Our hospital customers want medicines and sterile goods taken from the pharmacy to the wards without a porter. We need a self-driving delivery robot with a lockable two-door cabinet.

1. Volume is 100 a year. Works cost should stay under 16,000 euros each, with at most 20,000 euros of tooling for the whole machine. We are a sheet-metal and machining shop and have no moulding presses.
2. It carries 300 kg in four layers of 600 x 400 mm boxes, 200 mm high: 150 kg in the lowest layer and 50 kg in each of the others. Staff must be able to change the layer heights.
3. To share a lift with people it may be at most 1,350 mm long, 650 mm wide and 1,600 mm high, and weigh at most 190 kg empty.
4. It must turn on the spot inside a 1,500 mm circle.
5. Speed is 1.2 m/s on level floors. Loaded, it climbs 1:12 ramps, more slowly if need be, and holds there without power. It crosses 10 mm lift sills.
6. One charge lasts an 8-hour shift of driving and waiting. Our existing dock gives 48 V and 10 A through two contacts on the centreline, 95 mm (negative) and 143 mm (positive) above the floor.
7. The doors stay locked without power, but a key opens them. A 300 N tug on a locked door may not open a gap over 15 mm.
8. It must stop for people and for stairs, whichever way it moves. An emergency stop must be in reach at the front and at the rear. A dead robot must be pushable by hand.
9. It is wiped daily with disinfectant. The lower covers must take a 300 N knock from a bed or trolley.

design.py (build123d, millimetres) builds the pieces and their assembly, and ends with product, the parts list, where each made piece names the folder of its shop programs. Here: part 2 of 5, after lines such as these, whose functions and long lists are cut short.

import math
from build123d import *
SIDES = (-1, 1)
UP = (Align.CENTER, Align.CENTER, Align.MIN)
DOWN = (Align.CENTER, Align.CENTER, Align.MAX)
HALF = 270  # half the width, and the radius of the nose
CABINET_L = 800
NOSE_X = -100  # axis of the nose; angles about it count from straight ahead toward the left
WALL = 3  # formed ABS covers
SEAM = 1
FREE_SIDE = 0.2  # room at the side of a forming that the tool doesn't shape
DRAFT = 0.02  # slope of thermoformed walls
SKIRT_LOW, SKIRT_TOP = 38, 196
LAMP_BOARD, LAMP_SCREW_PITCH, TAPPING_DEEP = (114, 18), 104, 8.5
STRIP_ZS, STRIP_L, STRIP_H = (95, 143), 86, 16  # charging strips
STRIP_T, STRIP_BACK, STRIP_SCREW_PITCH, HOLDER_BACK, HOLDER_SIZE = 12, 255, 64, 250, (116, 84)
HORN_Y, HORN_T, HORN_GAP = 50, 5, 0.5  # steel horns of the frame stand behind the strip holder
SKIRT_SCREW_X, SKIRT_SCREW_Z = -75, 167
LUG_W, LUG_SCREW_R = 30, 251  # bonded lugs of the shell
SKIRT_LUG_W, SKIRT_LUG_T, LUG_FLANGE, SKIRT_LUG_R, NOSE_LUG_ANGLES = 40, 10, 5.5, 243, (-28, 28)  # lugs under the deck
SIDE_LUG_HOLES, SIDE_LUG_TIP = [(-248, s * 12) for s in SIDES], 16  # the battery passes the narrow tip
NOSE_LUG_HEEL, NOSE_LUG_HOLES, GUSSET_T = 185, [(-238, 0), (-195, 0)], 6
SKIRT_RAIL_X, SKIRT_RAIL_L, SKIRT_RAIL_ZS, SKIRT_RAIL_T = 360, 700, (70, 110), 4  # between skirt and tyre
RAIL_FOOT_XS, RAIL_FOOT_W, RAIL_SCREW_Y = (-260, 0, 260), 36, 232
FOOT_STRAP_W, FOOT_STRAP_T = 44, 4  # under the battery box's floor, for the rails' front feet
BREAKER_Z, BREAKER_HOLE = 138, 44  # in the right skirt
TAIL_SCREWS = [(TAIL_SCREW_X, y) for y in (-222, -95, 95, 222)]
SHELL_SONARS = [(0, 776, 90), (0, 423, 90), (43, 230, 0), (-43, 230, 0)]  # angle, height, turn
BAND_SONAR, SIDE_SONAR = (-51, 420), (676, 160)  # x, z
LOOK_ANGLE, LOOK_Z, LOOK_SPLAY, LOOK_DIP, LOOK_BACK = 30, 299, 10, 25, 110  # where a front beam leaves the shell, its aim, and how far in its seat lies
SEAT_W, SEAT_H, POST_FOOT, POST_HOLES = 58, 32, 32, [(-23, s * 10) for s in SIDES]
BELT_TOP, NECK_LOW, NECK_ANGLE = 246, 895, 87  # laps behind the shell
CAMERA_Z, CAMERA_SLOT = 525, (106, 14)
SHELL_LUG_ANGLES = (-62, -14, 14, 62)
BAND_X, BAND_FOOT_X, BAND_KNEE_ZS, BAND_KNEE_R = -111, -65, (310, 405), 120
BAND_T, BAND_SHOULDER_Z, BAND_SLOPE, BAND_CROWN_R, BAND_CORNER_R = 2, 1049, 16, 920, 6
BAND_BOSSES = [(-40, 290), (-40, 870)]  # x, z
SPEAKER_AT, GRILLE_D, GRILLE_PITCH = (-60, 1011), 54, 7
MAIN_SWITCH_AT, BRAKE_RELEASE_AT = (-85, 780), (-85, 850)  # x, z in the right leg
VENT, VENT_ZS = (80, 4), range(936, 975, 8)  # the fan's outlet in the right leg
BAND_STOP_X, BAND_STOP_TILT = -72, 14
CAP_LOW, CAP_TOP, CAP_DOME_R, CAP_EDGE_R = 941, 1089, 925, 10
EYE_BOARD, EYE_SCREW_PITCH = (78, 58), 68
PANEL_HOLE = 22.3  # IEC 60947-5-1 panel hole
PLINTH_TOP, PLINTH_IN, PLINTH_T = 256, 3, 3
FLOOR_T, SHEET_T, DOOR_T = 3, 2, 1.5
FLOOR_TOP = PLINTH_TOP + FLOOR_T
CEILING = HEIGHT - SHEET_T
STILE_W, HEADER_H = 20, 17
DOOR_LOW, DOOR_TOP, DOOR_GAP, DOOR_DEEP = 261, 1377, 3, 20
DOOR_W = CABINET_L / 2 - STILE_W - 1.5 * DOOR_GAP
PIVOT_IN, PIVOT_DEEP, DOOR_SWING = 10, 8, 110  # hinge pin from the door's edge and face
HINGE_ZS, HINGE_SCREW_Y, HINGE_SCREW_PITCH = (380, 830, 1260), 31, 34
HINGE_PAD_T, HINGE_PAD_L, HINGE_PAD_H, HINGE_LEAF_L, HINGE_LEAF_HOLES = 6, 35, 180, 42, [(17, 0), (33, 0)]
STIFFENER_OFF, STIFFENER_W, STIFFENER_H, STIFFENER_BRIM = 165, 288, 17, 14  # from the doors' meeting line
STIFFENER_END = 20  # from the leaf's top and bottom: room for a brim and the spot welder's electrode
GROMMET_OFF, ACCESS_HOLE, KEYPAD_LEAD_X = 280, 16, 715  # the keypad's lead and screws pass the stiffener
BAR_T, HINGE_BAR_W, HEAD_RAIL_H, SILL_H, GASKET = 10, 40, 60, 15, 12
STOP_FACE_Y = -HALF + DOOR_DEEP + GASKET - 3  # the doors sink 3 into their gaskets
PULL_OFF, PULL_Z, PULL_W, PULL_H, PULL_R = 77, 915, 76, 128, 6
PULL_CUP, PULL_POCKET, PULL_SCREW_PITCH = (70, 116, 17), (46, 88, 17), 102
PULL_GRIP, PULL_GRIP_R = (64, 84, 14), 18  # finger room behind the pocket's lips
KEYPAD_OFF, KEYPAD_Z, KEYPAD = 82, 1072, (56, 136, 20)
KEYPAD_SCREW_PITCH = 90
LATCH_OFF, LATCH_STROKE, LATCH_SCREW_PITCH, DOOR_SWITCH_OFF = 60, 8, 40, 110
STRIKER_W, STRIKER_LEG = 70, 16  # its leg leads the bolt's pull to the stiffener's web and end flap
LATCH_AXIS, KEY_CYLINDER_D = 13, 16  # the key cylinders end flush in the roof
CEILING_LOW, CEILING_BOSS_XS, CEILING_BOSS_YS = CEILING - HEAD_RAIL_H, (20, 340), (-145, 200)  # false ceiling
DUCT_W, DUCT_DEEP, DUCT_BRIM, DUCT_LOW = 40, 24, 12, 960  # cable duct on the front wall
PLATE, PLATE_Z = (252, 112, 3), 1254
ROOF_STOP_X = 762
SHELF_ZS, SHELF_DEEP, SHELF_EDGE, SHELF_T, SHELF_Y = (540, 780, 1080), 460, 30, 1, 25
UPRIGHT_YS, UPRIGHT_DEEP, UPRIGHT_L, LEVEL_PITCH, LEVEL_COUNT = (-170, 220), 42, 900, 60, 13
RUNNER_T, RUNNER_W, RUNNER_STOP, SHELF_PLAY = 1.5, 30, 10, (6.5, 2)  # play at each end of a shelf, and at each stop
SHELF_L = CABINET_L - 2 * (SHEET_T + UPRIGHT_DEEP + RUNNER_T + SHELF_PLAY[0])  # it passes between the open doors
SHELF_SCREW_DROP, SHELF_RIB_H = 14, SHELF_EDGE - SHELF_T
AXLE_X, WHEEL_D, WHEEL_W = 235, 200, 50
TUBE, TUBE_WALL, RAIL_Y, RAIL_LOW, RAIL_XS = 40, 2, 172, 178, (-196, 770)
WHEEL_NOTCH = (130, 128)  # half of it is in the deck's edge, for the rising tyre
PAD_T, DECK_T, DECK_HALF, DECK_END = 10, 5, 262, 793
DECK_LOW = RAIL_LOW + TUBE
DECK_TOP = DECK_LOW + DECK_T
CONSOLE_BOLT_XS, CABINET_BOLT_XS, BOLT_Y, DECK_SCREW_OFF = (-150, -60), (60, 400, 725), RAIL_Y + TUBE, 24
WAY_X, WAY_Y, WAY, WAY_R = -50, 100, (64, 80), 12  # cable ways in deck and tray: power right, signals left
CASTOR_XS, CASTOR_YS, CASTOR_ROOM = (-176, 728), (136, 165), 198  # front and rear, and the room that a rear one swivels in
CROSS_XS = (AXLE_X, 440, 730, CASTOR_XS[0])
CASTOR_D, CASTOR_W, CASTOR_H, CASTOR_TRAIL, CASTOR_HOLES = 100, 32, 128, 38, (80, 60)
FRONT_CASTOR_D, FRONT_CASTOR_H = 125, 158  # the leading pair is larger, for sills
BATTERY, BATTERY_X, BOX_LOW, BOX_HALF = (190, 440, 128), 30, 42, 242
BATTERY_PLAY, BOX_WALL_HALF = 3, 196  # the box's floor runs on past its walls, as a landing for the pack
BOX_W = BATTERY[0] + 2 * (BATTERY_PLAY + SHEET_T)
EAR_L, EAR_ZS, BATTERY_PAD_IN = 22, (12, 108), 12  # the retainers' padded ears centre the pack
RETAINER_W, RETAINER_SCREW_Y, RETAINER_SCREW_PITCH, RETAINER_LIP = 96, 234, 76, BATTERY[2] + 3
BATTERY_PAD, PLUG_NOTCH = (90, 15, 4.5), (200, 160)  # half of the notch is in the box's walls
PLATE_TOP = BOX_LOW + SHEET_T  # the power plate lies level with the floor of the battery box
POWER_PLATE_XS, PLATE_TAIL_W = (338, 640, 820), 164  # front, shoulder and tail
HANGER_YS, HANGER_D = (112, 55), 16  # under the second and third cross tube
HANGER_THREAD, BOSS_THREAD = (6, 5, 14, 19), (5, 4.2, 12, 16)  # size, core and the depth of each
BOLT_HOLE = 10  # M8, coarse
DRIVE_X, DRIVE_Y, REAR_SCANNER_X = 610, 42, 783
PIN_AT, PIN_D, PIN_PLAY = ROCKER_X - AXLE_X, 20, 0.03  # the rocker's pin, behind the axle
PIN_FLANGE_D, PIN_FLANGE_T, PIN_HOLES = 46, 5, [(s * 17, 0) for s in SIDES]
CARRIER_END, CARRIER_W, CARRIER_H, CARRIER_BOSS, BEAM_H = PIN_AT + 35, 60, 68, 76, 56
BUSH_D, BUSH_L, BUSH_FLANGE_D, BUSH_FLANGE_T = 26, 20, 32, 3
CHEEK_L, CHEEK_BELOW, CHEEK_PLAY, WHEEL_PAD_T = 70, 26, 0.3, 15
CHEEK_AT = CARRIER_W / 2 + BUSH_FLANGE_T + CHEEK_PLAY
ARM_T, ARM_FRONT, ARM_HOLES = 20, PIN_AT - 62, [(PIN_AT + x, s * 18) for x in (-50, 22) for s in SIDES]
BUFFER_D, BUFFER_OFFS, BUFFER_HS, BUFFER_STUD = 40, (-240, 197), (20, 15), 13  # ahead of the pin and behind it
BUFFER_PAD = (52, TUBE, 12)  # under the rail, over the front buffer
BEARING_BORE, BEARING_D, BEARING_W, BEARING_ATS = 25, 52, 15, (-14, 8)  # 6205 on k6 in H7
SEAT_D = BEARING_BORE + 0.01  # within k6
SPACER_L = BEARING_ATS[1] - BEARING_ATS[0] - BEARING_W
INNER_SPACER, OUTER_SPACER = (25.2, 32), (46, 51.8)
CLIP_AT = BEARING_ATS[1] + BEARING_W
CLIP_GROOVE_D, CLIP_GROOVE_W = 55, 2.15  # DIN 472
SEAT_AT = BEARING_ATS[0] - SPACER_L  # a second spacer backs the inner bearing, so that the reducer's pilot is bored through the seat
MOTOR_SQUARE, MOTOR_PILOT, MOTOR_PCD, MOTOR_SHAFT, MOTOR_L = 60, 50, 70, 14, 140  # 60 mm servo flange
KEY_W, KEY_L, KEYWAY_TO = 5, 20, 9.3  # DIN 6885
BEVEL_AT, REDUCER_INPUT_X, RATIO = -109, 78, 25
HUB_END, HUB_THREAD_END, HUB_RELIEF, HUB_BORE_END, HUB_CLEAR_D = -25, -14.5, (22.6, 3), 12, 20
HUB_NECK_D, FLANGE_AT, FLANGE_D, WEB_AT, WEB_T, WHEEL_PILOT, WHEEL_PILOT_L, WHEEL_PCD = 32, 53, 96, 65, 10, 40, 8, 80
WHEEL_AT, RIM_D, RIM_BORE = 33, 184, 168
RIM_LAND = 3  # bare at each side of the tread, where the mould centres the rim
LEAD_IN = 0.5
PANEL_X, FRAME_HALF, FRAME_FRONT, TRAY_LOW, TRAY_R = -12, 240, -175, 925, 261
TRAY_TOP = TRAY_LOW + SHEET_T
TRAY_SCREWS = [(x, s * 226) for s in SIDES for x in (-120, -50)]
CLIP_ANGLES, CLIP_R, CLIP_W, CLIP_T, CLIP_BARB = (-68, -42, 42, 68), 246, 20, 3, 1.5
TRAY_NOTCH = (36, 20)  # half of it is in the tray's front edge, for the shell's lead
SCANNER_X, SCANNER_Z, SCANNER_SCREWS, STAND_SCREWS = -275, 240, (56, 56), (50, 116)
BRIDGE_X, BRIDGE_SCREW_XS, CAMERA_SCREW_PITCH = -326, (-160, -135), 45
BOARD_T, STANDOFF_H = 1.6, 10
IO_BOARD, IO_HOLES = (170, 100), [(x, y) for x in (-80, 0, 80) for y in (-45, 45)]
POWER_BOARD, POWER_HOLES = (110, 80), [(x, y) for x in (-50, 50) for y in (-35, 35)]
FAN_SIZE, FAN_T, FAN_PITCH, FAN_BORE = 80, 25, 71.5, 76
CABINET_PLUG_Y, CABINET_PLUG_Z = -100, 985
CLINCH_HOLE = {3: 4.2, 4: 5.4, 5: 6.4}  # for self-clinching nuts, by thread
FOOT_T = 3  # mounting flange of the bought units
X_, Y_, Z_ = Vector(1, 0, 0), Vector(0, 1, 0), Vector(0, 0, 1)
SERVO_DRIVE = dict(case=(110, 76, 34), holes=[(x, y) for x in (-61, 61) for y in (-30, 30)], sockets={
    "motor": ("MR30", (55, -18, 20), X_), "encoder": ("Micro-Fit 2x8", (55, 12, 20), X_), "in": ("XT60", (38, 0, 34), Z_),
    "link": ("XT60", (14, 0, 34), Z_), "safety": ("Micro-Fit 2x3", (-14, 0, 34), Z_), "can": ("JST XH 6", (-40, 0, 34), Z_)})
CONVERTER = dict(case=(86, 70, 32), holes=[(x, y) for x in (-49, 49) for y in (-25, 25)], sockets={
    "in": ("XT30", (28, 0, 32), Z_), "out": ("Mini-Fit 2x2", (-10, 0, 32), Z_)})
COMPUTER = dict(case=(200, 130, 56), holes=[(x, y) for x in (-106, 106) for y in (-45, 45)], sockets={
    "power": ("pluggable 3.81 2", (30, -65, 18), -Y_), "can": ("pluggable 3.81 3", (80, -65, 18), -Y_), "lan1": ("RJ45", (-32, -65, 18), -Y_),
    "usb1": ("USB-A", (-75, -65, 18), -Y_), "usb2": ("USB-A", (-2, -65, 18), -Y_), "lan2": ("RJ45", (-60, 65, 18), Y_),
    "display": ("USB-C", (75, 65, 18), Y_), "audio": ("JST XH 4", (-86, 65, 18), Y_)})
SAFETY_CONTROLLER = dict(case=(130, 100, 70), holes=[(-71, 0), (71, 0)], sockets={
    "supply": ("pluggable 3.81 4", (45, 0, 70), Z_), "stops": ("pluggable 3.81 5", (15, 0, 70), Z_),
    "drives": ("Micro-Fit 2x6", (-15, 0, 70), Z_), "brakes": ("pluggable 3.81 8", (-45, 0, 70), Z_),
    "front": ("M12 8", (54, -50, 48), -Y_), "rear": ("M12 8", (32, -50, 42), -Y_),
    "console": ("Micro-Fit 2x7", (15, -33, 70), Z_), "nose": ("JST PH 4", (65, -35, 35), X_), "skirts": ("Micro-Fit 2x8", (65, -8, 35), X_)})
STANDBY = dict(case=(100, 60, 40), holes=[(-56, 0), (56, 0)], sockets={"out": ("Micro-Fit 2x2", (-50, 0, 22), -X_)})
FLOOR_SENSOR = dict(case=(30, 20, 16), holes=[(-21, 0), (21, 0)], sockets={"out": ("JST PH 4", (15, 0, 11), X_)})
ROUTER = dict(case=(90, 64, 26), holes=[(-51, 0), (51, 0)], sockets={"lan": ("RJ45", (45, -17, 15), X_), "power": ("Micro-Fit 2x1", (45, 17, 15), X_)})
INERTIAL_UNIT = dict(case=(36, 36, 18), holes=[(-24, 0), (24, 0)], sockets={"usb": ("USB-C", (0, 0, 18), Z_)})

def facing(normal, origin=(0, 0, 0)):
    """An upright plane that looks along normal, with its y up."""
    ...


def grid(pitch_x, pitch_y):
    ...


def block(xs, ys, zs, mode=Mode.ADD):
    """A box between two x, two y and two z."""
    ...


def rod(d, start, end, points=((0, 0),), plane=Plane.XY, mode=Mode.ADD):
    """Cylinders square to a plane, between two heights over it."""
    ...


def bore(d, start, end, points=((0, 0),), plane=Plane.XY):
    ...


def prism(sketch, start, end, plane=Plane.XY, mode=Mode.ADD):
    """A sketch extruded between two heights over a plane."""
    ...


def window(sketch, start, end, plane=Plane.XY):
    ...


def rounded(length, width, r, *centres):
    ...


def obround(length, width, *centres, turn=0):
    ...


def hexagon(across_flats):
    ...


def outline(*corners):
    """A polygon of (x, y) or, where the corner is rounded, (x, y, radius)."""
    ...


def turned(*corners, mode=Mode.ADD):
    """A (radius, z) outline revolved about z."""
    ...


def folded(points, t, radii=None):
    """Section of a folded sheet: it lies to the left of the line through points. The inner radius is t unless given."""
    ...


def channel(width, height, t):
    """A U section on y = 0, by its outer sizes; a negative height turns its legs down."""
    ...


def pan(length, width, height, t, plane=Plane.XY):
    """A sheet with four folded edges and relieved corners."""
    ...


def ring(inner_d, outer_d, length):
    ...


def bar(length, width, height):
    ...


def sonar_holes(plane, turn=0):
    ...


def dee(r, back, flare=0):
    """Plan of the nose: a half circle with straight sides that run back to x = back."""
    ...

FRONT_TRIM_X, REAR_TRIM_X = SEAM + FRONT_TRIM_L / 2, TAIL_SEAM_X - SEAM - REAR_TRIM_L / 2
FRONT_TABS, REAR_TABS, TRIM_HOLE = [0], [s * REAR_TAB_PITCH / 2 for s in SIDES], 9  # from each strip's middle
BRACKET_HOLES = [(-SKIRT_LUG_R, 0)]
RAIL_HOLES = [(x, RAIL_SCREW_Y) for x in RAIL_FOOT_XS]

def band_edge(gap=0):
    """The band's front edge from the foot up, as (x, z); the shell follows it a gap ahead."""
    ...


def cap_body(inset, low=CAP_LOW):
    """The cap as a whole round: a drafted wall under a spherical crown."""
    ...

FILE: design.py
def make_cap_clip():
    """Bonded in the cap: the foot stands on the tray, the barbed arm snaps through it. The barb's back slopes, so the cap pulls off again."""
    top, face, crest = CAP_LOW + 32, CLIP_R + 2.5, TRAY_LOW - CLIP_BARB
    section = [(HALF, top), (face - CLIP_T, top), (face - CLIP_T, crest - 8), (face - 1.5, crest - 8), (face + CLIP_BARB, crest - 1), (face + CLIP_BARB, crest), (face, TRAY_LOW),
               (face, CAP_LOW + 12, 2), (CLIP_R + 8, CAP_LOW + 12, 2), (CLIP_R + 8, TRAY_TOP), (CLIP_R + 14, TRAY_TOP), (CLIP_R + 14, CAP_LOW + 2), (HALF, CAP_LOW + 2)]
    with BuildPart() as clip:
        prism(outline(*section), -CLIP_W / 2, CLIP_W / 2, facing(Y_))
        add(cap_body(WALL + FREE_SIDE, NECK_LOW), mode=Mode.INTERSECT)
    return clip.part


BAND_APEX = BAND_SHOULDER_Z + HALF * math.tan(math.radians(BAND_SLOPE))
BAND_CENTRE_Z = BAND_APEX - (BAND_CROWN_R + BAND_T) / math.cos(math.radians(BAND_SLOPE))
BAND_STOP = Pos(BAND_STOP_X, 0, BAND_CENTRE_Z) * Rot(BAND_STOP_TILT, 0, 0) * Pos(0, 0, BAND_CROWN_R + BAND_T)


def make_band():
    arch = [(HALF, SKIRT_TOP + 0.5), (HALF, BAND_SHOULDER_Z), (0, BAND_APEX), (-HALF, BAND_SHOULDER_Z), (-HALF, SKIRT_TOP + 0.5)]
    foot, low_knee, high_knee, _ = band_edge()
    with BuildPart() as band:
        prism(folded(arch, BAND_T, [BAND_CORNER_R, BAND_CROWN_R, BAND_CORNER_R]), BAND_X, -SEAM, Plane.YZ)
        window(outline(foot, (*low_knee, BAND_KNEE_R), (*high_knee, BAND_KNEE_R), (BAND_X, 600), (BAND_X - 10, 600), (BAND_X - 10, foot[1])), -280, 280, Plane.XZ)
        for k in range(-3, 4):  # loudspeaker grilles
            chord = 2 * math.sqrt((GRILLE_D / 2) ** 2 - (k * GRILLE_PITCH) ** 2)
            window(obround(chord, 3, (SPEAKER_AT[0], SPEAKER_AT[1] + k * GRILLE_PITCH)), -280, 280, Plane.XZ)
        for side in SIDES:
            sonar_holes(facing(Y_ * side, (BAND_SONAR[0], side * HALF, BAND_SONAR[1])), 90)
        bore(PANEL_HOLE, -2 * BAND_T, 1, plane=Plane(BAND_STOP))
        bore(PANEL_HOLE, -280, 0, [MAIN_SWITCH_AT, BRAKE_RELEASE_AT], Plane.XZ)
        window(obround(*VENT, *[(BAND_X / 2, z) for z in VENT_ZS]), -280, 0, Plane.XZ)
    return band.part


BOSS_D, BOSS_L = 14, HALF - BAND_T - FRAME_HALF


def tapped_post(d, length, size, core, thread_deep, core_deep):
    """A round spacer with a blind thread at z = 0."""
    with BuildPart() as post:
        rod(d, 0, length)
        bore(size, 0, thread_deep)
        bore(core, 0, core_deep)
    return post.part


def make_band_boss():
    return tapped_post(BOSS_D, BOSS_L, *BOSS_THREAD)


# ---------------------------------------------------------------- cabinet, about the middle of its plan

CABINET_BOLTS = [(x - CABINET_L / 2, s * BOLT_Y) for x in CABINET_BOLT_XS for s in SIDES]
BEARER = (20, 2 * HALF - 24, PLINTH_TOP - DECK_TOP - PLINTH_T)
INSIDE_HALF = CABINET_L / 2 - SHEET_T
RAIL_L = 2 * (INSIDE_HALF - BAR_T)  # head rail and sill, between the hinge bars
LATCH_Z = CEILING - HEAD_RAIL_H + 2


def make_plinth():
    """Its top lies on z = 0. It is open below, so the tyres can rise into it."""
    with BuildPart() as plinth:
        pan(CABINET_L - 2 * PLINTH_IN, 2 * (HALF - PLINTH_IN), DECK_TOP + 0.5 - PLINTH_TOP, PLINTH_T)
        bore(BOLT_HOLE, -PLINTH_T, 0, CABINET_BOLTS)
    return plinth.part


def make_bearer():
    with BuildPart() as bearer:
        Box(*BEARER, align=UP)
        bore(BOLT_HOLE, 0, BEARER[2], [(0, s * BOLT_Y) for s in SIDES])
    return bearer.part


def make_cabinet_floor():
    with BuildPart() as floor:
        prism(rounded(CABINET_L, 2 * HALF, 2 * SHEET_T), 0, FLOOR_T)
        bore(9.5, 0, FLOOR_T, CABINET_BOLTS)
    return floor.part


def end_wall(plug):
    """The front wall, its outer face on x = 0: a stile is folded at the doors, a flange at the long wall."""
    with BuildPart() as wall:
        prism(folded([(STILE_W, HALF), (0, HALF), (0, -HALF), (STILE_W, -HALF)], SHEET_T), FLOOR_TOP, CEILING)
        if plug:
            bore(16.2, 0, SHEET_T, [(CABINET_PLUG_Y, CABINET_PLUG_Z)], Plane.YZ)
    return wall.part


def make_front_wall():
    return end_wall(True)


def make_rear_wall():
    return end_wall(False)


RIVET_X = INSIDE_HALF - SHEET_T - HINGE_BAR_W + 10
RIVET_ZS, RIVET_D, RIVET_HOLE = [260 * k for k in range(-2, 3)], 4.8, 4.9  # about the wall's middle
WALL_RIVETS = [(end * RIVET_X, z) for end in SIDES for z in RIVET_ZS]
WALL_BAR_HOLES = [(HINGE_BAR_W / 2 - 10, z) for z in RIVET_ZS]
WALL_FLANGE_L, WALL_FLANGE, WALL_SEAL = 2 * (RIVET_X - 15), 20, (12, SEAM + 0.5)


def make_long_wall():  # flush between the end walls and riveted shut
    half = CABINET_L / 2 - STILE_W - SEAM
    with BuildPart() as wall:
        prism(channel(CEILING - FLOOR_TOP - 2 * SEAM, -WALL_FLANGE, SHEET_T), -WALL_FLANGE_L / 2, WALL_FLANGE_L / 2, Plane.YZ)
        for end in SIDES:
            top = (CEILING - FLOOR_TOP) / 2 - SEAM
            block((end * half, end * (WALL_FLANGE_L / 2 + SHEET_T)), (-top, top), (-SHEET_T, 0))
            block((end * half, 0), (3 * SHEET_T - top, top - 3 * SHEET_T), (-SHEET_T, 0))
        bore(5.5, -SHEET_T, 0, WALL_RIVETS)
    return wall.part


def make_wall_bar():
    with BuildPart() as post:
        Box(HINGE_BAR_W, CEILING - FLOOR_TOP, BAR_T, align=DOWN)
        bore(RIVET_HOLE, -BAR_T, 0, WALL_BAR_HOLES)
    return post.part


def make_wall_seal():  # foam tape on the long wall's flanges
    return bar(WALL_FLANGE_L, *WALL_SEAL)


LATCH_AXES = [(end * LATCH_OFF, STOP_FACE_Y + BAR_T + LATCH_AXIS) for end in SIDES]


def make_cabinet_roof():
    """Its top lies on z = 0; the header over the doors is folded down between the stiles."""
    half = CABINET_L / 2 - STILE_W - 0.3
    with BuildPart() as roof:
        prism(rounded(CABINET_L, 2 * HALF, 2 * SHEET_T), -SHEET_T, 0)
        block((-half - SHEET_T, half + SHEET_T), (-HALF, 3 * SHEET_T - HALF), (-SHEET_T, 0), Mode.SUBTRACT)
        prism(folded([(20 - HALF, 0), (-HALF, 0), (-HALF, -HEADER_H)], SHEET_T), -half, half, Plane.YZ)
        bore(PANEL_HOLE, -SHEET_T, 0, [(ROOF_STOP_X - CABINET_L / 2, 0)])
        bore(KEY_CYLINDER_D + 1, -SHEET_T, 0, LATCH_AXES)
    return roof.part


def make_number_plate():
    with BuildPart() as plate:
        prism(rounded(*PLATE[:2], 14), 0, PLATE[2])
    return plate.part


HINGE_BAR_L = CEILING - FLOOR_TOP
HINGE_BAR_HOLES = [(HINGE_SCREW_Y - HINGE_BAR_W / 2, z + s * HINGE_SCREW_PITCH / 2 - FLOOR_TOP) for z in HINGE_ZS for s in SIDES]
HEAD_RAIL_HOLES = [(a * LATCH_OFF + b * LATCH_SCREW_PITCH / 2, HEAD_RAIL_H / 2) for a in SIDES for b in SIDES]


def make_hinge_bar():
    with BuildPart() as post:
        Box(BAR_T, HINGE_BAR_W, HINGE_BAR_L, align=UP)
        bore(5, -BAR_T, BAR_T, HINGE_BAR_HOLES, Plane.YZ)
    return post.part


def make_head_rail():
    with BuildPart() as rail:
        Box(RAIL_L, BAR_T, HEAD_RAIL_H, align=UP)
        bore(4, -BAR_T, BAR_T, HEAD_RAIL_HOLES, Plane.XZ)
    return rail.part


def make_sill():
    return bar(RAIL_L, BAR_T, SILL_H)


DOOR_H, DOOR_MIDDLE = DOOR_TOP - DOOR_LOW, (DOOR_LOW + DOOR_TOP) / 2
SIDE_GASKET, MEETING_GASKET = (14, 15), (5, DOOR_GAP + 1.5)  # soft foam, squeezed by a quarter to a third


def make_cross_gasket():
    return bar(RAIL_L, GASKET, GASKET)


def make_side_gasket():
    return bar(DOOR_H, *SIDE_GASKET)


def make_meeting_gasket():
    return bar(DOOR_H - 4 * DOOR_T, *MEETING_GASKET)


LEVELS = [(k - LEVEL_COUNT // 2) * LEVEL_PITCH for k in range(LEVEL_COUNT)]


def make_shelf_upright():
    """A channel along z about its middle: one leg is welded to the wall at x = 0, the other carries a clinch nut at each level."""
    with BuildPart() as upright:
        prism(folded([(0, -8), (0, -24), (UPRIGHT_DEEP, -24), (UPRIGHT_DEEP, 10)], SHEET_T), -UPRIGHT_L / 2, UPRIGHT_L / 2)
        bore(CLINCH_HOLE[5], UPRIGHT_DEEP - SHEET_T, UPRIGHT_DEEP, [(0, z) for z in LEVELS], Plane.YZ)
    return upright.part


def make_shelf_runner():
    """An angle along y, its back on x = 0. The shelf stands on z = 0 between two stops, and is lifted over the front one to draw it out."""
    t, half = RUNNER_T, SHELF_DEEP / 2 + SHELF_PLAY[1] + RUNNER_T
    with BuildPart() as runner:
        prism(folded([(0, SHELF_EDGE), (0, -t), (RUNNER_W, -t)], t), 3 * t - half, half - 3 * t, Plane.XZ)
        prism(Pos(0, -t) * channel(2 * half, RUNNER_STOP + t, t), 4 * t, RUNNER_W, Plane.YZ)
        window(obround(8, 5.5, *[(y - SHELF_Y, SHELF_EDGE - SHELF_SCREW_DROP) for y in UPRIGHT_YS]), 0, t, Plane.YZ)
    return runner.part


def make_shelf():
    with BuildPart() as shelf:
        pan(SHELF_L, SHELF_DEEP, -SHELF_EDGE, SHELF_T)
    return shelf.part


def hat(length, width, height, brim, t):
    """A hat section along x, its brims on z = 0."""
    w = width / 2
    prism(folded([(-w - brim, 0), (-w + t, 0), (-w + t, height - t), (w - t, height - t), (w - t, 0), (w + brim, 0)], t), -length / 2, length / 2, Plane.YZ)


def make_shelf_rib():
    with BuildPart() as rib:
        hat(SHELF_L - 10, 60, SHELF_RIB_H, 14, SHELF_T)
    return rib.part


def end_flap(x, width, height, t, brim=0):
    """Closes a hat's end at x: a flap is folded down from its crown, between two reliefs, and out again if it has a brim."""
    end, half = math.copysign(1, x), width / 2 - 3 * t
    foot = [(x, t), (x + end * brim, t)] if brim else [(x, 0)]
    corners = [(x - end * 5 * t, height), (x, height), *foot]
    block((x - end * 3 * t, x), (-width, width), (0, height), Mode.SUBTRACT)
    prism(folded(corners[::-1] if end > 0 else corners, t), -half, half, Plane.XZ)


def door_stiffener(end):
    """Inner skin, along x: spot-welded to the leaf by all four brims, it makes a closed box, which stands up to twisting. The pull is screwed to it."""
    length = DOOR_H - 2 * STIFFENER_END
    spot = lambda off, z: (z - DOOR_MIDDLE, end * (off - STIFFENER_OFF))
    with BuildPart() as skin:
        hat(length, STIFFENER_W, STIFFENER_H, STIFFENER_BRIM, DOOR_T)
        for side in SIDES:
            end_flap(side * length / 2, STIFFENER_W, STIFFENER_H, DOOR_T, STIFFENER_BRIM)
        bore(5, 0, STIFFENER_H, [spot(PULL_OFF, PULL_Z + s * PULL_SCREW_PITCH / 2) for s in SIDES])
        if end > 0:
            bore(ACCESS_HOLE, 0, STIFFENER_H, [spot(GROMMET_OFF, KEYPAD_Z), *[spot(KEYPAD_OFF, KEYPAD_Z + s * KEYPAD_SCREW_PITCH / 2) for s in SIDES]])
    return skin.part


def make_front_door_stiffener():
    return door_stiffener(-1)


def make_rear_door_stiffener():
    return door_stiffener(1)


DUCT_L = CEILING_LOW + 10 - DUCT_LOW


def make_cable_duct():  # covers the socket and its wires up to the false ceiling
    with BuildPart() as duct:
        hat(DUCT_L, DUCT_W, DUCT_DEEP, DUCT_BRIM, SHELF_T)
        end_flap(-DUCT_L / 2, DUCT_W, DUCT_DEEP, SHELF_T)
    return duct.part


def ceiling_bosses(end):
    return [(end * x, y) for x in CEILING_BOSS_XS for y in CEILING_BOSS_YS]


def ceiling_panel(end):
    """Half of the false ceiling, which shuts latches, stop button and wiring off from the load; end is -1 for the front one."""
    wall, front, back = INSIDE_HALF - SEAM, STOP_FACE_Y + BAR_T + SEAM, HALF - SHEET_T - SEAM
    hinge_bar, wall_bar = (wall - BAR_T, PIVOT_DEEP + HINGE_BAR_W + SEAM - HALF), (wall - SHEET_T - HINGE_BAR_W, back - BAR_T)
    corners = [(SEAM / 2, front), (hinge_bar[0], front), hinge_bar, (wall, hinge_bar[1]), (wall, wall_bar[1]), wall_bar, (wall_bar[0], back), (SEAM / 2, back)]
    with BuildPart() as panel:
        prism(outline(*[(end * x, y) for x, y in corners[::end]]), 0, DOOR_T)
        window(rounded(14, 2 * (LATCH_AXIS + 6), 2, (end * LATCH_OFF, front)), 0, DOOR_T)  # latch bolt
        if end < 0:
            window(rounded(2 * DUCT_DEEP, DUCT_W + 2 * SEAM, 2, (-wall, CABINET_PLUG_Y)), 0, DOOR_T)
            window(rounded(4, DUCT_W + 2 * (DUCT_BRIM + SEAM), 0.5, (-wall, CABINET_PLUG_Y)), 0, DOOR_T)
        else:
            window(obround(36, 16, (KEYPAD_LEAD_X - CABINET_L / 2, front), turn=90), 0, DOOR_T)
        bore(6.5, 0, DOOR_T, ceiling_bosses(end))
    return panel.part


def make_front_ceiling_panel():
    return ceiling_panel(-1)


def make_rear_ceiling_panel():
    return ceiling_panel(1)


CEILING_BOSS_L = CEILING - CEILING_LOW - DOOR_T


def make_ceiling_boss():
    return tapped_post(BOSS_D, CEILING_BOSS_L, *BOSS_THREAD)


def door(end):
    """A leaf with its outer face on y = 0 and the cabinet's middle at x = 0; end is -1 for the front one."""
    heel = end * (DOOR_GAP / 2 + DOOR_W)
    with BuildPart() as leaf:
        pan(DOOR_W, DOOR_H, DOOR_DEEP, DOOR_T, facing(Y_, (heel - end * DOOR_W / 2, 0, DOOR_MIDDLE)))
        window(rounded(PULL_CUP[0] + 0.6, PULL_CUP[1] + 0.6, PULL_R, (end * PULL_OFF, PULL_Z)), -DOOR_T, 0, Plane.XZ)
        for z in HINGE_ZS:  # the hinge's arm passes the edge
            block((heel, heel - end * 2.5 * DOOR_T), (2 * DOOR_T + 0.5, DOOR_DEEP), (z - 12, z + 12), Mode.SUBTRACT)
        if end > 0:  # keypad screws and plug
            bore(4.5, -DOOR_T, 0, [(KEYPAD_OFF, KEYPAD_Z + s * KEYPAD_SCREW_PITCH / 2) for s in SIDES], Plane.XZ)
            bore(22, -DOOR_T, 0, [(KEYPAD_OFF, KEYPAD_Z)], Plane.XZ)
    return leaf.part


def make_hinge_pad():
    """It takes the hinge's screws, and spreads the moment of its stop along the skin beside the stiffener."""
    return plate(rounded(HINGE_PAD_L, HINGE_PAD_H, 3, (HINGE_PAD_L / 2 + 8, 0)), HINGE_PAD_T, (5, HINGE_LEAF_HOLES))


def make_front_door():
    return door(-1)


def make_rear_door():
    return door(1)


PULL_FLANGE, PULL_THREAD, PULL_DRILLED = 2, 10, 13
PULL_HOLES = [(0, s * PULL_SCREW_PITCH / 2) for s in SIDES]


def make_door_pull():
    """The flange bears on z = 0."""
    back, floor = -PULL_CUP[2], PULL_FLANGE - PULL_POCKET[2]
    with BuildPart() as pull:
        prism(rounded(PULL_W, PULL_H, PULL_R), 0, PULL_FLANGE)
        prism(rounded(*PULL_CUP[:2], PULL_R), back, 0)
        window(rounded(*PULL_POCKET[:2], PULL_R + 1), floor, PULL_FLANGE)
        window(rounded(*PULL_GRIP[:2], PULL_GRIP_R), floor, floor + PULL_GRIP[2])
        bore(4, back, back + PULL_THREAD, PULL_HOLES)
        bore(3.3, back, back + PULL_DRILLED, PULL_HOLES)
    return pull.part


BOLT_DEEP = STOP_FACE_Y + BAR_T + LATCH_AXIS + HALF - DOOR_T - STIFFENER_H  # latch bolt's axis behind the door's stiffener


def make_striker():
    """The tongue's top lies on z = 0, and the bolt drops through its window. The leg rises on y = 0, where three spot welds hold it."""
    with BuildPart() as striker:
        prism(folded([(0, STRIKER_LEG), (0, -SHEET_T), (BOLT_DEEP + 11, -SHEET_T)], SHEET_T), -STRIKER_W / 2, STRIKER_W / 2, Plane.YZ)
        window(rounded(16, 14, 1, (0, BOLT_DEEP - 1.7)), -SHEET_T, 0)
    return striker.part


# ---------------------------------------------------------------- chassis

def square_tube(length):
    with BuildPart() as tube:
        prism(rounded(TUBE, TUBE, 2 * TUBE_WALL), -length / 2, length / 2, Plane.YZ)
        window(rounded(TUBE - 2 * TUBE_WALL, TUBE - 2 * TUBE_WALL, TUBE_WALL), -length / 2, length / 2, Plane.YZ)
    return tube.part


def make_frame_rail():
    return square_tube(RAIL_XS[1] - RAIL_XS[0])


def make_cross_tube():
    return square_tube(2 * RAIL_Y - TUBE)


def plate(sketch, t, *holes):
    """A flat piece with through holes, given as (diameter, places)."""
    with BuildPart() as part:
        prism(sketch, 0, t)
        for d, places in holes:
            bore(d, 0, t, places)
    return part.part


CASTOR_PAD_T = RAIL_LOW - FRONT_CASTOR_H


def make_castor_pad():
    return plate(rounded(CASTOR_HOLES[0] + 28, CASTOR_HOLES[1] + 26, 6), CASTOR_PAD_T, (8, grid(*CASTOR_HOLES)))


def make_wheel_pad():
    """Under the rail; the two cheeks are welded to its edges."""
    return bar(CHEEK_L, 2 * CHEEK_AT, WHEEL_PAD_T)


def make_buffer_pad():
    """It leads the front buffer's push into the rail's side walls."""
    return bar(*BUFFER_PAD)


def make_rocker_cheek():
    """About the pin. Both cheeks of a rocker are reamed in line on the welded frame."""
    half, top = CHEEK_L / 2, RAIL_LOW - WHEEL_D / 2
    return plate(outline((-half, top), (-half, -CHEEK_BELOW, 16), (half, -CHEEK_BELOW, 16), (half, top)), PAD_T, (PIN_D, [(0, 0)]), (5, PIN_HOLES))


def make_nose_horn():
    """In x and z. Welded round the front cross tube, it takes a push on the charging strips into the frame."""
    tip, beam, under = NOSE_X - HOLDER_BACK + HORN_GAP, CASTOR_XS[0] - TUBE / 2, RAIL_LOW
    low, top = STRIP_ZS[0] - STRIP_H / 2, STRIP_ZS[1] + STRIP_H / 2
    return plate(outline((tip, low, 3), (beam + TUBE, under - 15, 5), (beam + TUBE, under), (beam, under), (beam, DECK_LOW - 2 * TUBE_WALL), (tip, top, 3)), HORN_T)


def make_deck_lug():
    return plate(rounded(DECK_SCREW_OFF + 30, 2 * (BOLT_Y - RAIL_Y) - TUBE, 3, (DECK_SCREW_OFF / 2, 0)), PAD_T, (8, [(0, 0)]), (6, [(DECK_SCREW_OFF, 0)]))


HANGER_L = RAIL_LOW - PLATE_TOP
HANGERS = [(x, s * y) for x, y in zip(CROSS_XS[1:], HANGER_YS) for s in SIDES]
RAIL_SCREWS = [(SKIRT_RAIL_X + x, s * y) for x, y in RAIL_HOLES for s in SIDES]  # the first pair goes through the battery box into the foot strap, the others into the power plate


def make_plate_hanger():
    return tapped_post(HANGER_D, HANGER_L, *HANGER_THREAD)


def make_battery_box():
    with BuildPart() as box:
        prism(channel(BOX_W, RAIL_LOW - BOX_LOW, SHEET_T), -BOX_WALL_HALF, BOX_WALL_HALF, Plane.XZ)
        prism(rounded(BOX_W - 6 * SHEET_T, 2 * BOX_HALF, 4), 0, SHEET_T)
        bore(CLINCH_HOLE[4], 0, SHEET_T, grid(RETAINER_SCREW_PITCH, 2 * RETAINER_SCREW_Y))
        bore(5.5, 0, SHEET_T, [(x - BATTERY_X, y) for x, y in RAIL_SCREWS[:2]])
        window(rounded(*PLUG_NOTCH, 10, (0, RAIL_LOW - BOX_LOW)), -BATTERY[0], BATTERY[0], Plane.YZ)
    return box.part


def make_foot_strap():
    """Welded under the battery box's floor; the front feet of both skirt rails are screwed to it."""
    return plate(rounded(FOOT_STRAP_W, 2 * BOX_HALF, 4), FOOT_STRAP_T, (5, [(0, s * RAIL_SCREW_Y) for s in SIDES]))


def make_battery_retainer():
    """Screwed to the box's floor, it closes the end, and holds the pack down and in the middle on foam pads."""
    end, lip = BATTERY[1] / 2, RETAINER_LIP
    with BuildPart() as retainer:
        prism(folded([(end - 22, lip), (end, lip), (end, 0), (BOX_HALF, 0)], SHEET_T), -RETAINER_W / 2, RETAINER_W / 2, Plane.YZ)
        prism(Pos(0, end + SHEET_T) * channel(BOX_W, -EAR_L, SHEET_T), *EAR_ZS)
        bore(BREAKER_HOLE, end, end + SHEET_T, [(0, BREAKER_Z - PLATE_TOP)], facing(Y_))
        window(obround(7, 5, *[(s * RETAINER_SCREW_PITCH / 2, RETAINER_SCREW_Y) for s in SIDES], turn=90), 0, SHEET_T)
    return retainer.part


def make_battery_pad():
    return bar(*BATTERY_PAD)


def on_panel(y, z):
    return facing(-X_, (PANEL_X, y, z)).location


# Places of the units that are screwed to deck, power plate, panel and tray
DRIVES = [Pos(DRIVE_X, s * DRIVE_Y, PLATE_TOP) * Rot(0, 0, 180) for s in SIDES]
REAR_SCANNER_AT = Pos(REAR_SCANNER_X, 0, PLATE_TOP) * Rot(0, 0, 180)
CONVERTERS = [Pos(-160, y, DECK_TOP) for y in (-120, 120)]  # 24 V, 12 V
INERTIAL_AT = Pos(-60, -10, DECK_TOP)
STAND_AT = Pos(SCANNER_X, 0, DECK_TOP)
COMPUTER_AT, CONTROLLER_AT, STANDBY_AT = on_panel(0, 740), on_panel(138, 520), on_panel(165, 760) * Rot(0, 0, 90)
IO_AT, POWER_AT = on_panel(-125, 470), on_panel(140, 350)
FAN_AT, ROUTER_AT = Pos(-60, 0, TRAY_TOP), Pos(-215, 100, TRAY_TOP)
LUGS = [(x, s * BOLT_Y) for s in SIDES for x in CONSOLE_BOLT_XS + CABINET_BOLT_XS]
NOSE = Pos(NOSE_X, 0, 0)


def about_nose(angles):
    return [NOSE * Rot(0, 0, a) for a in angles]


def spots(places, holes, z=0):
    """Each hole of a pattern at each place."""
    return [place * Pos(u, v, z) for place in places for u, v in holes]


def plan(places):
    return [(p.position.X, p.position.Y) for p in places]


def side_lug_place(x, side):
    """Ahead of the seam the lug follows the nose skirt's draft."""
    turn = math.degrees(math.atan(DRAFT)) * (x < 0)
    return Pos(0, side * HALF, 0) * Rot(0, 0, side * turn) * Pos(x, -side * HALF, 0) * Rot(0, 0, -90 * side)


SIDE_LUGS = [side_lug_place(SKIRT_SCREW_X, s) for s in SIDES]
TAB_XS = [FRONT_TRIM_X + x for x in FRONT_TABS] + [REAR_TRIM_X + x for x in REAR_TABS]
TABS = [side_lug_place(x, s) for s in SIDES for x in TAB_XS]

LUG_SCREWS = spots(SIDE_LUGS, SIDE_LUG_HOLES) + spots(TABS, BRACKET_HOLES) + spots(about_nose(NOSE_LUG_ANGLES), NOSE_LUG_HOLES)
POSTS = [NOSE * Rot(0, 0, -s * LOOK_ANGLE) * Pos(-HALF, 0, 0) * Rot(0, 0, s * (LOOK_ANGLE - LOOK_SPLAY)) for s in SIDES]  # on the floor, under the shell
POST_SEAT = Plane(facing(-X_, (0, 0, LOOK_Z)).location * Rot(LOOK_DIP, 0, 0)).offset(-LOOK_BACK)
POST_KNEE, POST_TIP = (POST_SEAT.from_local_coords((0, s * SEAT_H / 2)) for s in SIDES)
POST_SCREWS = [(POST_KNEE.X + x, y) for x, y in POST_HOLES]
SHELL_LUG_HOLES = plan(spots(about_nose(SHELL_LUG_ANGLES), [(-LUG_SCREW_R, 0)]))
SUNK_D = 13.5  # ISO 10642 M6


def cable_ways():
    return rounded(*WAY, WAY_R, *[(WAY_X, s * WAY_Y) for s in SIDES])


def make_deck():
    with BuildPart() as deck:
        prism(NOSE * dee(DECK_HALF, DECK_END - NOSE_X), 0, DECK_T)
        bore(90, 0, DECK_T, plan(spots(about_nose(a for a, _, _ in SHELL_SONARS[2:]), [(-280, 0)])))  # room for the low ultrasonic pairs
        window(cable_ways(), 0, DECK_T)
        window(rounded(*WHEEL_NOTCH, 8, *[(AXLE_X, s * DECK_HALF) for s in SIDES]), 0, DECK_T)
        bore(BOLT_HOLE, 0, DECK_T, LUGS)
        bore(4, 0, DECK_T, plan(LUG_SCREWS + spots(POSTS, POST_SCREWS)) + TAIL_SCREWS)
        bore(5.2, 0, DECK_T, SHELL_LUG_HOLES)
        bore(4, 0, DECK_T, plan(spots(CONVERTERS, CONVERTER["holes"]) + spots([INERTIAL_AT], INERTIAL_UNIT["holes"]) + spots([STAND_AT], grid(*STAND_SCREWS))))
        with Locations([(x + DECK_SCREW_OFF, y, DECK_T) for x, y in LUGS]):
            CounterSinkHole(3.3, SUNK_D / 2, counter_sink_angle=90)
    return deck.part


def make_power_plate():
    """Its wings carry the skirt rails; its tail runs between the rear castors to the scanner."""
    front, shoulder, tail = POWER_PLATE_XS
    with BuildPart() as power_plate:
        prism(rounded(shoulder - front, 2 * BOX_HALF, 6, ((front + shoulder) / 2, 0)), 0, DECK_T)
        prism(rounded(tail - front, PLATE_TAIL_W, 10, ((front + tail) / 2, 0)), 0, DECK_T)
        bore(CASTOR_ROOM, 0, DECK_T, [(CASTOR_XS[1], s * CASTOR_YS[1]) for s in SIDES])
        bore(7, 0, DECK_T, HANGERS)
        bore(5, 0, DECK_T, RAIL_SCREWS[2:])
        bore(4.8, 0, DECK_T, plan(spots([REAR_SCANNER_AT], grid(*SCANNER_SCREWS))))
        bore(4, 0, DECK_T, plan(spots(DRIVES, SERVO_DRIVE["holes"])))
    return power_plate.part


# ---------------------------------------------------------------- drive module

def bolt_circle(d, count, start=0):
    return [(d / 2 * math.cos(a), d / 2 * math.sin(a)) for a in (math.radians(start + 360 * k / count) for k in range(count))]


MOTOR_HOLES, WHEEL_HOLES = bolt_circle(MOTOR_PCD, 4, 45), bolt_circle(WHEEL_PCD, 5)
CARRIER_THREAD, CARRIER_DRILLED, BUFFER_THREAD, BUFFER_DRILLED = 10, 13, 15, 20
BUFFERS = [(PIN_AT + off, 0) for off in BUFFER_OFFS]
INPUT = facing(X_, (REDUCER_INPUT_X, 0, BEVEL_AT))  # the reducer's motor face


def make_wheel_carrier():
    """Front half of the rocker. The axle is y, and points outward; upside down it serves the other side."""
    axle, half = facing(Y_), CARRIER_W / 2
    with BuildPart() as carrier:
        Box(CARRIER_BOSS, CARRIER_W, CARRIER_H)
        block((0, CARRIER_END), (-half, half), (-BEAM_H / 2, BEAM_H / 2))
        bore(BEARING_D, SEAT_AT, half, plane=axle)
        bore(MOTOR_PILOT, -half, half, plane=axle)
        bore(BUSH_D, -half, half, [(PIN_AT, 0)], Plane.XZ)
        chamfer([e for e in carrier.edges().filter_by(GeomType.CIRCLE) if abs(e.arc_center.Y) > half - 0.1], LEAD_IN)
        bore(CLIP_GROOVE_D, CLIP_AT, CLIP_AT + CLIP_GROOVE_W, plane=axle)
        bore(5, -half, CARRIER_THREAD - half, MOTOR_HOLES, axle)
        bore(4.2, -half, CARRIER_DRILLED - half, MOTOR_HOLES, axle)
        bore(9, -BEAM_H, BEAM_H, ARM_HOLES)
        for side in SIDES:
            bore(8, side * BEAM_H / 2, side * (BEAM_H / 2 - BUFFER_THREAD), BUFFERS[:1])
            bore(6.8, side * BEAM_H / 2, side * (BEAM_H / 2 - BUFFER_DRILLED), BUFFERS[:1])
    return carrier.part


def make_rocker_arm():
    """Rear half of the rocker, measured from the axle like the carrier that it is bolted on. It ends in the castor's pad."""
    x, y, half = CASTOR_XS[1] - AXLE_X, CASTOR_YS[1] - RAIL_Y, CARRIER_W / 2
    front, back, inner = x - CASTOR_HOLES[0] / 2 - 12, x + CASTOR_HOLES[0] / 2 + 12, y - CASTOR_HOLES[1] / 2 - 12
    blank = outline((ARM_FRONT, half, 5), (ARM_FRONT, -half, 5), (front - 30, -half, 20), (front, inner, 10), (back, inner, 6), (back, half, 6))
    return plate(blank, ARM_T, (8, ARM_HOLES + BUFFERS[1:] + [(x + u, y + v) for u, v in grid(*CASTOR_HOLES)]))


PIN_END, PIN_HEAD = -CHEEK_AT - PAD_T - 2, CHEEK_AT + PAD_T


def make_rocker_pin():
    """Its flange is screwed to the outer cheek, so that the bushes turn on it."""
    r, top = (PIN_D - PIN_PLAY) / 2, PIN_HEAD + PIN_FLANGE_T
    with BuildPart() as pin:
        turned((0, PIN_END), (r - 1, PIN_END), (r, PIN_END + 1), (r, PIN_HEAD), (PIN_FLANGE_D / 2, PIN_HEAD), (PIN_FLANGE_D / 2, top), (0, top))
        bore(5.5, PIN_HEAD, top, PIN_HOLES)
    return pin.part


def make_inner_spacer():
    return ring(*INNER_SPACER, SPACER_L)


def make_outer_spacer():
    return ring(*OUTER_SPACER, SPACER_L)


HUB_TOP = WEB_AT + WHEEL_PILOT_L
HUB_PILOT_D = WHEEL_PILOT - 0.04
HUB_FILLET = 3


def make_hub_shaft():
    crest, seat, relief, pilot = BEARING_BORE / 2, SEAT_D / 2, HUB_RELIEF[0] / 2, HUB_PILOT_D / 2
    with BuildPart() as shaft:
        turned((0, HUB_END), (crest - 1, HUB_END), (crest, HUB_END + 1), (crest, HUB_THREAD_END), (relief, HUB_THREAD_END),
               (relief, HUB_THREAD_END + HUB_RELIEF[1]), (seat, HUB_THREAD_END + HUB_RELIEF[1]), (seat, CLIP_AT), (HUB_NECK_D / 2, CLIP_AT),
               (HUB_NECK_D / 2, FLANGE_AT, HUB_FILLET), (FLANGE_D / 2, FLANGE_AT), (FLANGE_D / 2, WEB_AT), (pilot, WEB_AT),
               (pilot, HUB_TOP - 1), (pilot - 1, HUB_TOP), (0, HUB_TOP))
        bore(MOTOR_SHAFT, HUB_END, HUB_BORE_END)
        bore(HUB_CLEAR_D, HUB_BORE_END, HUB_TOP)
        block((0, KEYWAY_TO), (-KEY_W / 2, KEY_W / 2), (HUB_END, HUB_BORE_END), Mode.SUBTRACT)
        bore(8, FLANGE_AT, WEB_AT, WHEEL_HOLES)
    return shaft.part


RIM_FILLET = 3


def make_wheel_rim():
    inner, outer, r, pilot = WHEEL_AT, WHEEL_AT + WHEEL_W, RIM_BORE / 2, WHEEL_PILOT / 2
    with BuildPart() as rim:
        turned((pilot, WEB_AT + 1), (pilot + 1, WEB_AT), (r, WEB_AT, RIM_FILLET), (r, inner), (RIM_D / 2, inner), (RIM_D / 2, outer),
               (r, outer), (r, WEB_AT + WEB_T, RIM_FILLET), (pilot, WEB_AT + WEB_T))
        bore(9, WEB_AT, WEB_AT + WEB_T, WHEEL_HOLES)
    return rim.part


def make_tyre():
    """Crowned tread, about its middle plane."""
    half, shoulder = WHEEL_W / 2 - RIM_LAND, WHEEL_D / 2 - 1.5
    with BuildPart() as tyre:
        with BuildSketch(Plane.XZ) as section:
            with BuildLine():
                ThreePointArc((shoulder, -half), (WHEEL_D / 2, 0), (shoulder, half))
                Polyline((shoulder, half), (RIM_D / 2, half), (RIM_D / 2, -half), (shoulder, -half))
            make_face()
            fillet(section.vertices().group_by(Axis.X)[-1], 3)
        revolve(axis=Axis.Z)
    return tyre.part


# ---------------------------------------------------------------- console frame

PANEL_SCREWS = [spot for place, unit in ((COMPUTER_AT, COMPUTER), (CONTROLLER_AT, SAFETY_CONTROLLER), (STANDBY_AT, STANDBY)) for spot in spots([place], unit["holes"], FOOT_T)]


def make_console_frame():
    back = PANEL_X + SHEET_T
    on_back = lambda places: [(p.position.Y, p.position.Z) for p in places]
    with BuildPart() as frame:
        prism(folded([(FRAME_FRONT, -FRAME_HALF), (back, -FRAME_HALF), (back, FRAME_HALF), (FRAME_FRONT, FRAME_HALF)], SHEET_T), DECK_TOP + 6, TRAY_LOW - 6)
        cheek = folded([(BOLT_Y - 18, DECK_TOP), (FRAME_HALF, DECK_TOP), (FRAME_HALF, TRAY_LOW), (FRAME_HALF - 21, TRAY_LOW)], SHEET_T)
        prism(cheek, FRAME_FRONT, back - 26, Plane.YZ)
        prism(cheek, 26 - back, -FRAME_FRONT, facing(-X_))
        bore(9.5, DECK_TOP, DECK_TOP + SHEET_T, [(x, s * BOLT_Y) for x in CONSOLE_BOLT_XS for s in SIDES])
        bore(CLINCH_HOLE[4], TRAY_LOW - SHEET_T, TRAY_LOW, TRAY_SCREWS)
        bore(CLINCH_HOLE[4], PANEL_X, back, on_back(PANEL_SCREWS), Plane.YZ)
        bore(CLINCH_HOLE[3], PANEL_X, back, on_back(spots([IO_AT], IO_HOLES) + spots([POWER_AT], POWER_HOLES)), Plane.YZ)
        bore(6.5, -HALF, HALF, BAND_BOSSES, Plane.XZ)
        bore(CLINCH_HOLE[4], -HALF, HALF, [(x, CAMERA_Z) for x in BRIDGE_SCREW_XS], Plane.XZ)
        window(rounded(70, 110, 15, (BAND_SONAR[0] - 15, BAND_SONAR[1])), -HALF, HALF, Plane.XZ)
        window(rounded(80, 276, 15, (-95, 738)), -HALF, HALF, Plane.XZ)
    return frame.part


def make_console_tray():
    with BuildPart() as tray:
        prism(NOSE * dee(TRAY_R, PANEL_X + SHEET_T - NOSE_X), 0, SHEET_T)
        window(cable_ways(), 0, SHEET_T)
        window(obround(*TRAY_NOTCH, (NOSE_X - TRAY_R, 0)), 0, SHEET_T)
        bore(FAN_BORE, 0, SHEET_T, plan([FAN_AT]))
        bore(5.2, 0, SHEET_T, TRAY_SCREWS + SHELL_LUG_HOLES)
        bore(CLINCH_HOLE[4], 0, SHEET_T, plan(spots([FAN_AT], grid(FAN_PITCH, FAN_PITCH)) + spots([ROUTER_AT], ROUTER["holes"])))
        for place in about_nose(CLIP_ANGLES):
            window(rounded(7, CLIP_W + 1, 0.5, (0.9 - CLIP_R, 0)), 0, SHEET_T, Plane(place))
    return tray.part


def make_scanner_stand():
    with BuildPart() as stand:
        hat(76, 90, SCANNER_Z - DECK_TOP, 21, SHEET_T)
        bore(4.8, 0, SCANNER_Z - DECK_TOP, grid(*SCANNER_SCREWS) + grid(*STAND_SCREWS))
    return stand.part


def make_sensor_post():
    """It stands behind the scanner's fan; its head leans forward, and holds a floor sensor over the scan plane."""
    knee, foot = (POST_KNEE.X, POST_KNEE.Z), DECK_TOP + SHEET_T
    with BuildPart() as post:
        prism(folded([(POST_TIP.X, POST_TIP.Z), knee, (knee[0], foot), (knee[0] - POST_FOOT, foot)], SHEET_T), -SEAT_W / 2, SEAT_W / 2, Plane.XZ)
        bore(4.8, DECK_TOP, foot, POST_SCREWS)
        bore(CLINCH_HOLE[4], -SHEET_T, 0, FLOOR_SENSOR["holes"], POST_SEAT)
    return post.part


def make_camera_bridge():
    half = [(BRIDGE_SCREW_XS[1] + 12, FRAME_HALF), (FRAME_FRONT - 8, FRAME_HALF), (BRIDGE_X + SHEET_T, 50)]
    with BuildPart() as bridge:
        prism(folded([(x, -y) for x, y in half] + half[::-1], SHEET_T), -18, 18)
        bore(5, -HALF, HALF, [(x, 0) for x in BRIDGE_SCREW_XS], Plane.XZ)
        bore(3.4, BRIDGE_X, BRIDGE_X + SHEET_T, [(s * CAMERA_SCREW_PITCH / 2, 0) for s in SIDES], Plane.YZ)
    return bridge.part


LAMP_HOLES = [(s * LAMP_SCREW_PITCH / 2, 0) for s in SIDES]
EYE_HOLES = [(s * EYE_SCREW_PITCH / 2, 0) for s in SIDES]
BOARD_CORNER, BOARD_HOLE, FUSE_PEGS = 3, 3.2, [(0, -14), (0, 4)]


def circuit_board(size, holes, *more):
    return plate(rounded(*size, BOARD_CORNER), BOARD_T, (BOARD_HOLE, holes), *more)


def make_io_board():
    return circuit_board(IO_BOARD, IO_HOLES)


def make_power_board():
    return circuit_board(POWER_BOARD, POWER_HOLES, (2.4, FUSE_PEGS))


def make_eye_board():
    return circuit_board(EYE_BOARD, EYE_HOLES)


def make_amber_lamp_board():
    return circuit_board(LAMP_BOARD, LAMP_HOLES)


def make_red_lamp_board():
    return circuit_board(LAMP_BOARD, LAMP_HOLES)


# ---------------------------------------------------------------- bought: running gear

def make_castor_plate():
    with BuildPart() as top:
        prism(rounded(100, 85, 7.5), -3, 0)
        bore(9, -3, 0, grid(*CASTOR_HOLES))
        turned((0, -3), (23, -3), (29, -7.8), (6, -7.8), (6, -15.7), (9, -15.7), (6, -18.7), (0, -18.7))  # upper race and king pin
    return top.part


def castor_axle(d, height):
    return facing(Y_, (CASTOR_TRAIL, 0, d / 2 - height))


def make_castor_fork(d, height):
    axle = castor_axle(d, height)
    axle_z = axle.origin.Z
    with BuildPart() as fork:
        prism(Pos(0, -13) * channel(49, axle_z - 12, 2.5), -40, 60, Plane.YZ)
        cheek = outline((-32, -13), (-32, -23), (CASTOR_TRAIL - 2, axle_z - 16, 10), (CASTOR_TRAIL + 16, axle_z - 8, 10), (32, -13))
        prism(cheek, -30, 30, Plane.XZ, Mode.INTERSECT)
        turned((0, -13), (32, -13), (29, -8), (0, -8))  # lower race
        bore(12.2, -20, 0)
        rod(10, -30, 30, plane=axle)
        for start in (-31, 24.5):
            prism(hexagon(16), start, start + 6.5, axle)
    return fork.part


def make_castor_wheel(d):
    r, w = d / 2, CASTOR_W / 2
    half = [(5.1, 21.8), (11, 21.8), (11, 7), (r - 16, 7), (r - 13, w), (r, w, 5)]
    with BuildPart() as wheel:
        turned(*half, *[(c[0], -c[1], *c[2:]) for c in half[::-1]])
    return wheel.part


def make_rocker_bush():
    with BuildPart() as bush:
        rod(BUSH_D, BUSH_FLANGE_T - BUSH_L, 0)
        chamfer(bush.edges().sort_by(Axis.Z)[0], 0.6)
        rod(BUSH_FLANGE_D, 0, BUSH_FLANGE_T)
        bore(PIN_D, -BUSH_L, BUSH_L)
    return bush.part


def make_stud_buffer(height):
    with BuildPart() as buffer:
        rod(BUFFER_D, 0, height)
        rod(8, -BUFFER_STUD, 0)
    return buffer.part


def make_bearing_inner():
    return ring(BEARING_BORE, 33.6, BEARING_W)


def make_bearing_outer():
    with BuildPart() as outer:
        rod(BEARING_D, 0, BEARING_W)
        bore(33.7, 0, BEARING_W)
        for start in (0, BEARING_W - 0.3):  # the seals lie in from the faces
            bore(44, start, start + 0.3)
    return outer.part


def make_circlip():
    with BuildPart() as clip:
        rod(CLIP_GROOVE_D, 0, 2)
        bore(47, 0, 2, [(0, -0.7)])
        block((-3.8, 3.8), (-30, 0), (0, 2), Mode.SUBTRACT)
    return clip.part


def make_hub_locknut():
    with BuildPart() as nut:
        add(ring(BEARING_BORE, 38, 7))
        chamfer(nut.edges().group_by(Axis.Z)[-1].sort_by(SortBy.LENGTH)[-1], 2.5)
        with PolarLocations(19, 4):
            Box(4, 5, 20, mode=Mode.SUBTRACT)
    return nut.part


KEY_FLOOR = MOTOR_SHAFT / 2 - 3
OUTPUT_KEY = Plane((KEY_FLOOR, 0, -9), x_dir=Z_, z_dir=X_)
MOTOR_KEY = Plane((-17, KEY_FLOOR, 0), x_dir=X_, z_dir=Y_)


def make_shaft_key():
    return plate(obround(KEY_L, KEY_W), KEY_W)


def make_reducer_housing():
    """In the axle's frame: two planetary stages along z, and the bevel stage that turns the input to x."""
    face = -CARRIER_W / 2
    with BuildPart() as housing:
        prism(rounded(MOTOR_SQUARE + 2, MOTOR_SQUARE + 2, 5), face - 8, face)
        rod(MOTOR_PILOT - 0.04, face, face + 3)
        rod(58, BEVEL_AT - 28, face)
        rod(36, -REDUCER_INPUT_X, 0, plane=INPUT)
        rod(56, -42, 0, plane=INPUT)
        prism(rounded(MOTOR_SQUARE, MOTOR_SQUARE, 4), -14, 0, INPUT)
        bore(5.5, face - 8, face, MOTOR_HOLES)
        bore(5, -12, 0, MOTOR_HOLES, INPUT)
        bore(MOTOR_PILOT, -4, 0, plane=INPUT)
        bore(17.2, BEVEL_AT, face + 3)
        bore(46, BEVEL_AT - 16, BEVEL_AT + 18.1)
        bore(40.2, face - 40.1, face - 19.9)
        bore(24.2, -REDUCER_INPUT_X, 0, plane=INPUT)
        bore(30.2, -40.1, -33.9, plane=INPUT)
    return housing.part


def make_reducer_output():
    face = -CARRIER_W / 2
    with BuildPart() as shaft:
        rod(17, BEVEL_AT + 10, face + 4)
        turned((0, BEVEL_AT + 9), (8.8, BEVEL_AT + 9), (14.8, BEVEL_AT + 15), (14.8, BEVEL_AT + 18), (0, BEVEL_AT + 18))  # bevel gear, by its pitch cone
        rod(40, face - 40, face - 20)  # planet carrier
        rod(MOTOR_SHAFT - 0.02, face, face + 35)
        chamfer(shaft.edges().sort_by(Axis.Z)[-1], LEAD_IN)
        window(obround(KEY_L, KEY_W), 0, KEY_W, OUTPUT_KEY)
    return shaft.part


def make_reducer_input():
    """In the motor's frame: the motor's face is x = 0."""
    with BuildPart() as sleeve:
        rod(24, 15 - REDUCER_INPUT_X, -5, plane=Plane.YZ)
        with Locations(Plane.YZ.offset(12 - REDUCER_INPUT_X)):
            Cone(8.8, 14.8, 6)  # bevel pinion
        rod(30, -40, -34, plane=Plane.YZ)
        bore(MOTOR_SHAFT, -32, 0, plane=Plane.YZ)
        block((-32, 0), (0, KEYWAY_TO), (-KEY_W / 2, KEY_W / 2), Mode.SUBTRACT)
    return sleeve.part
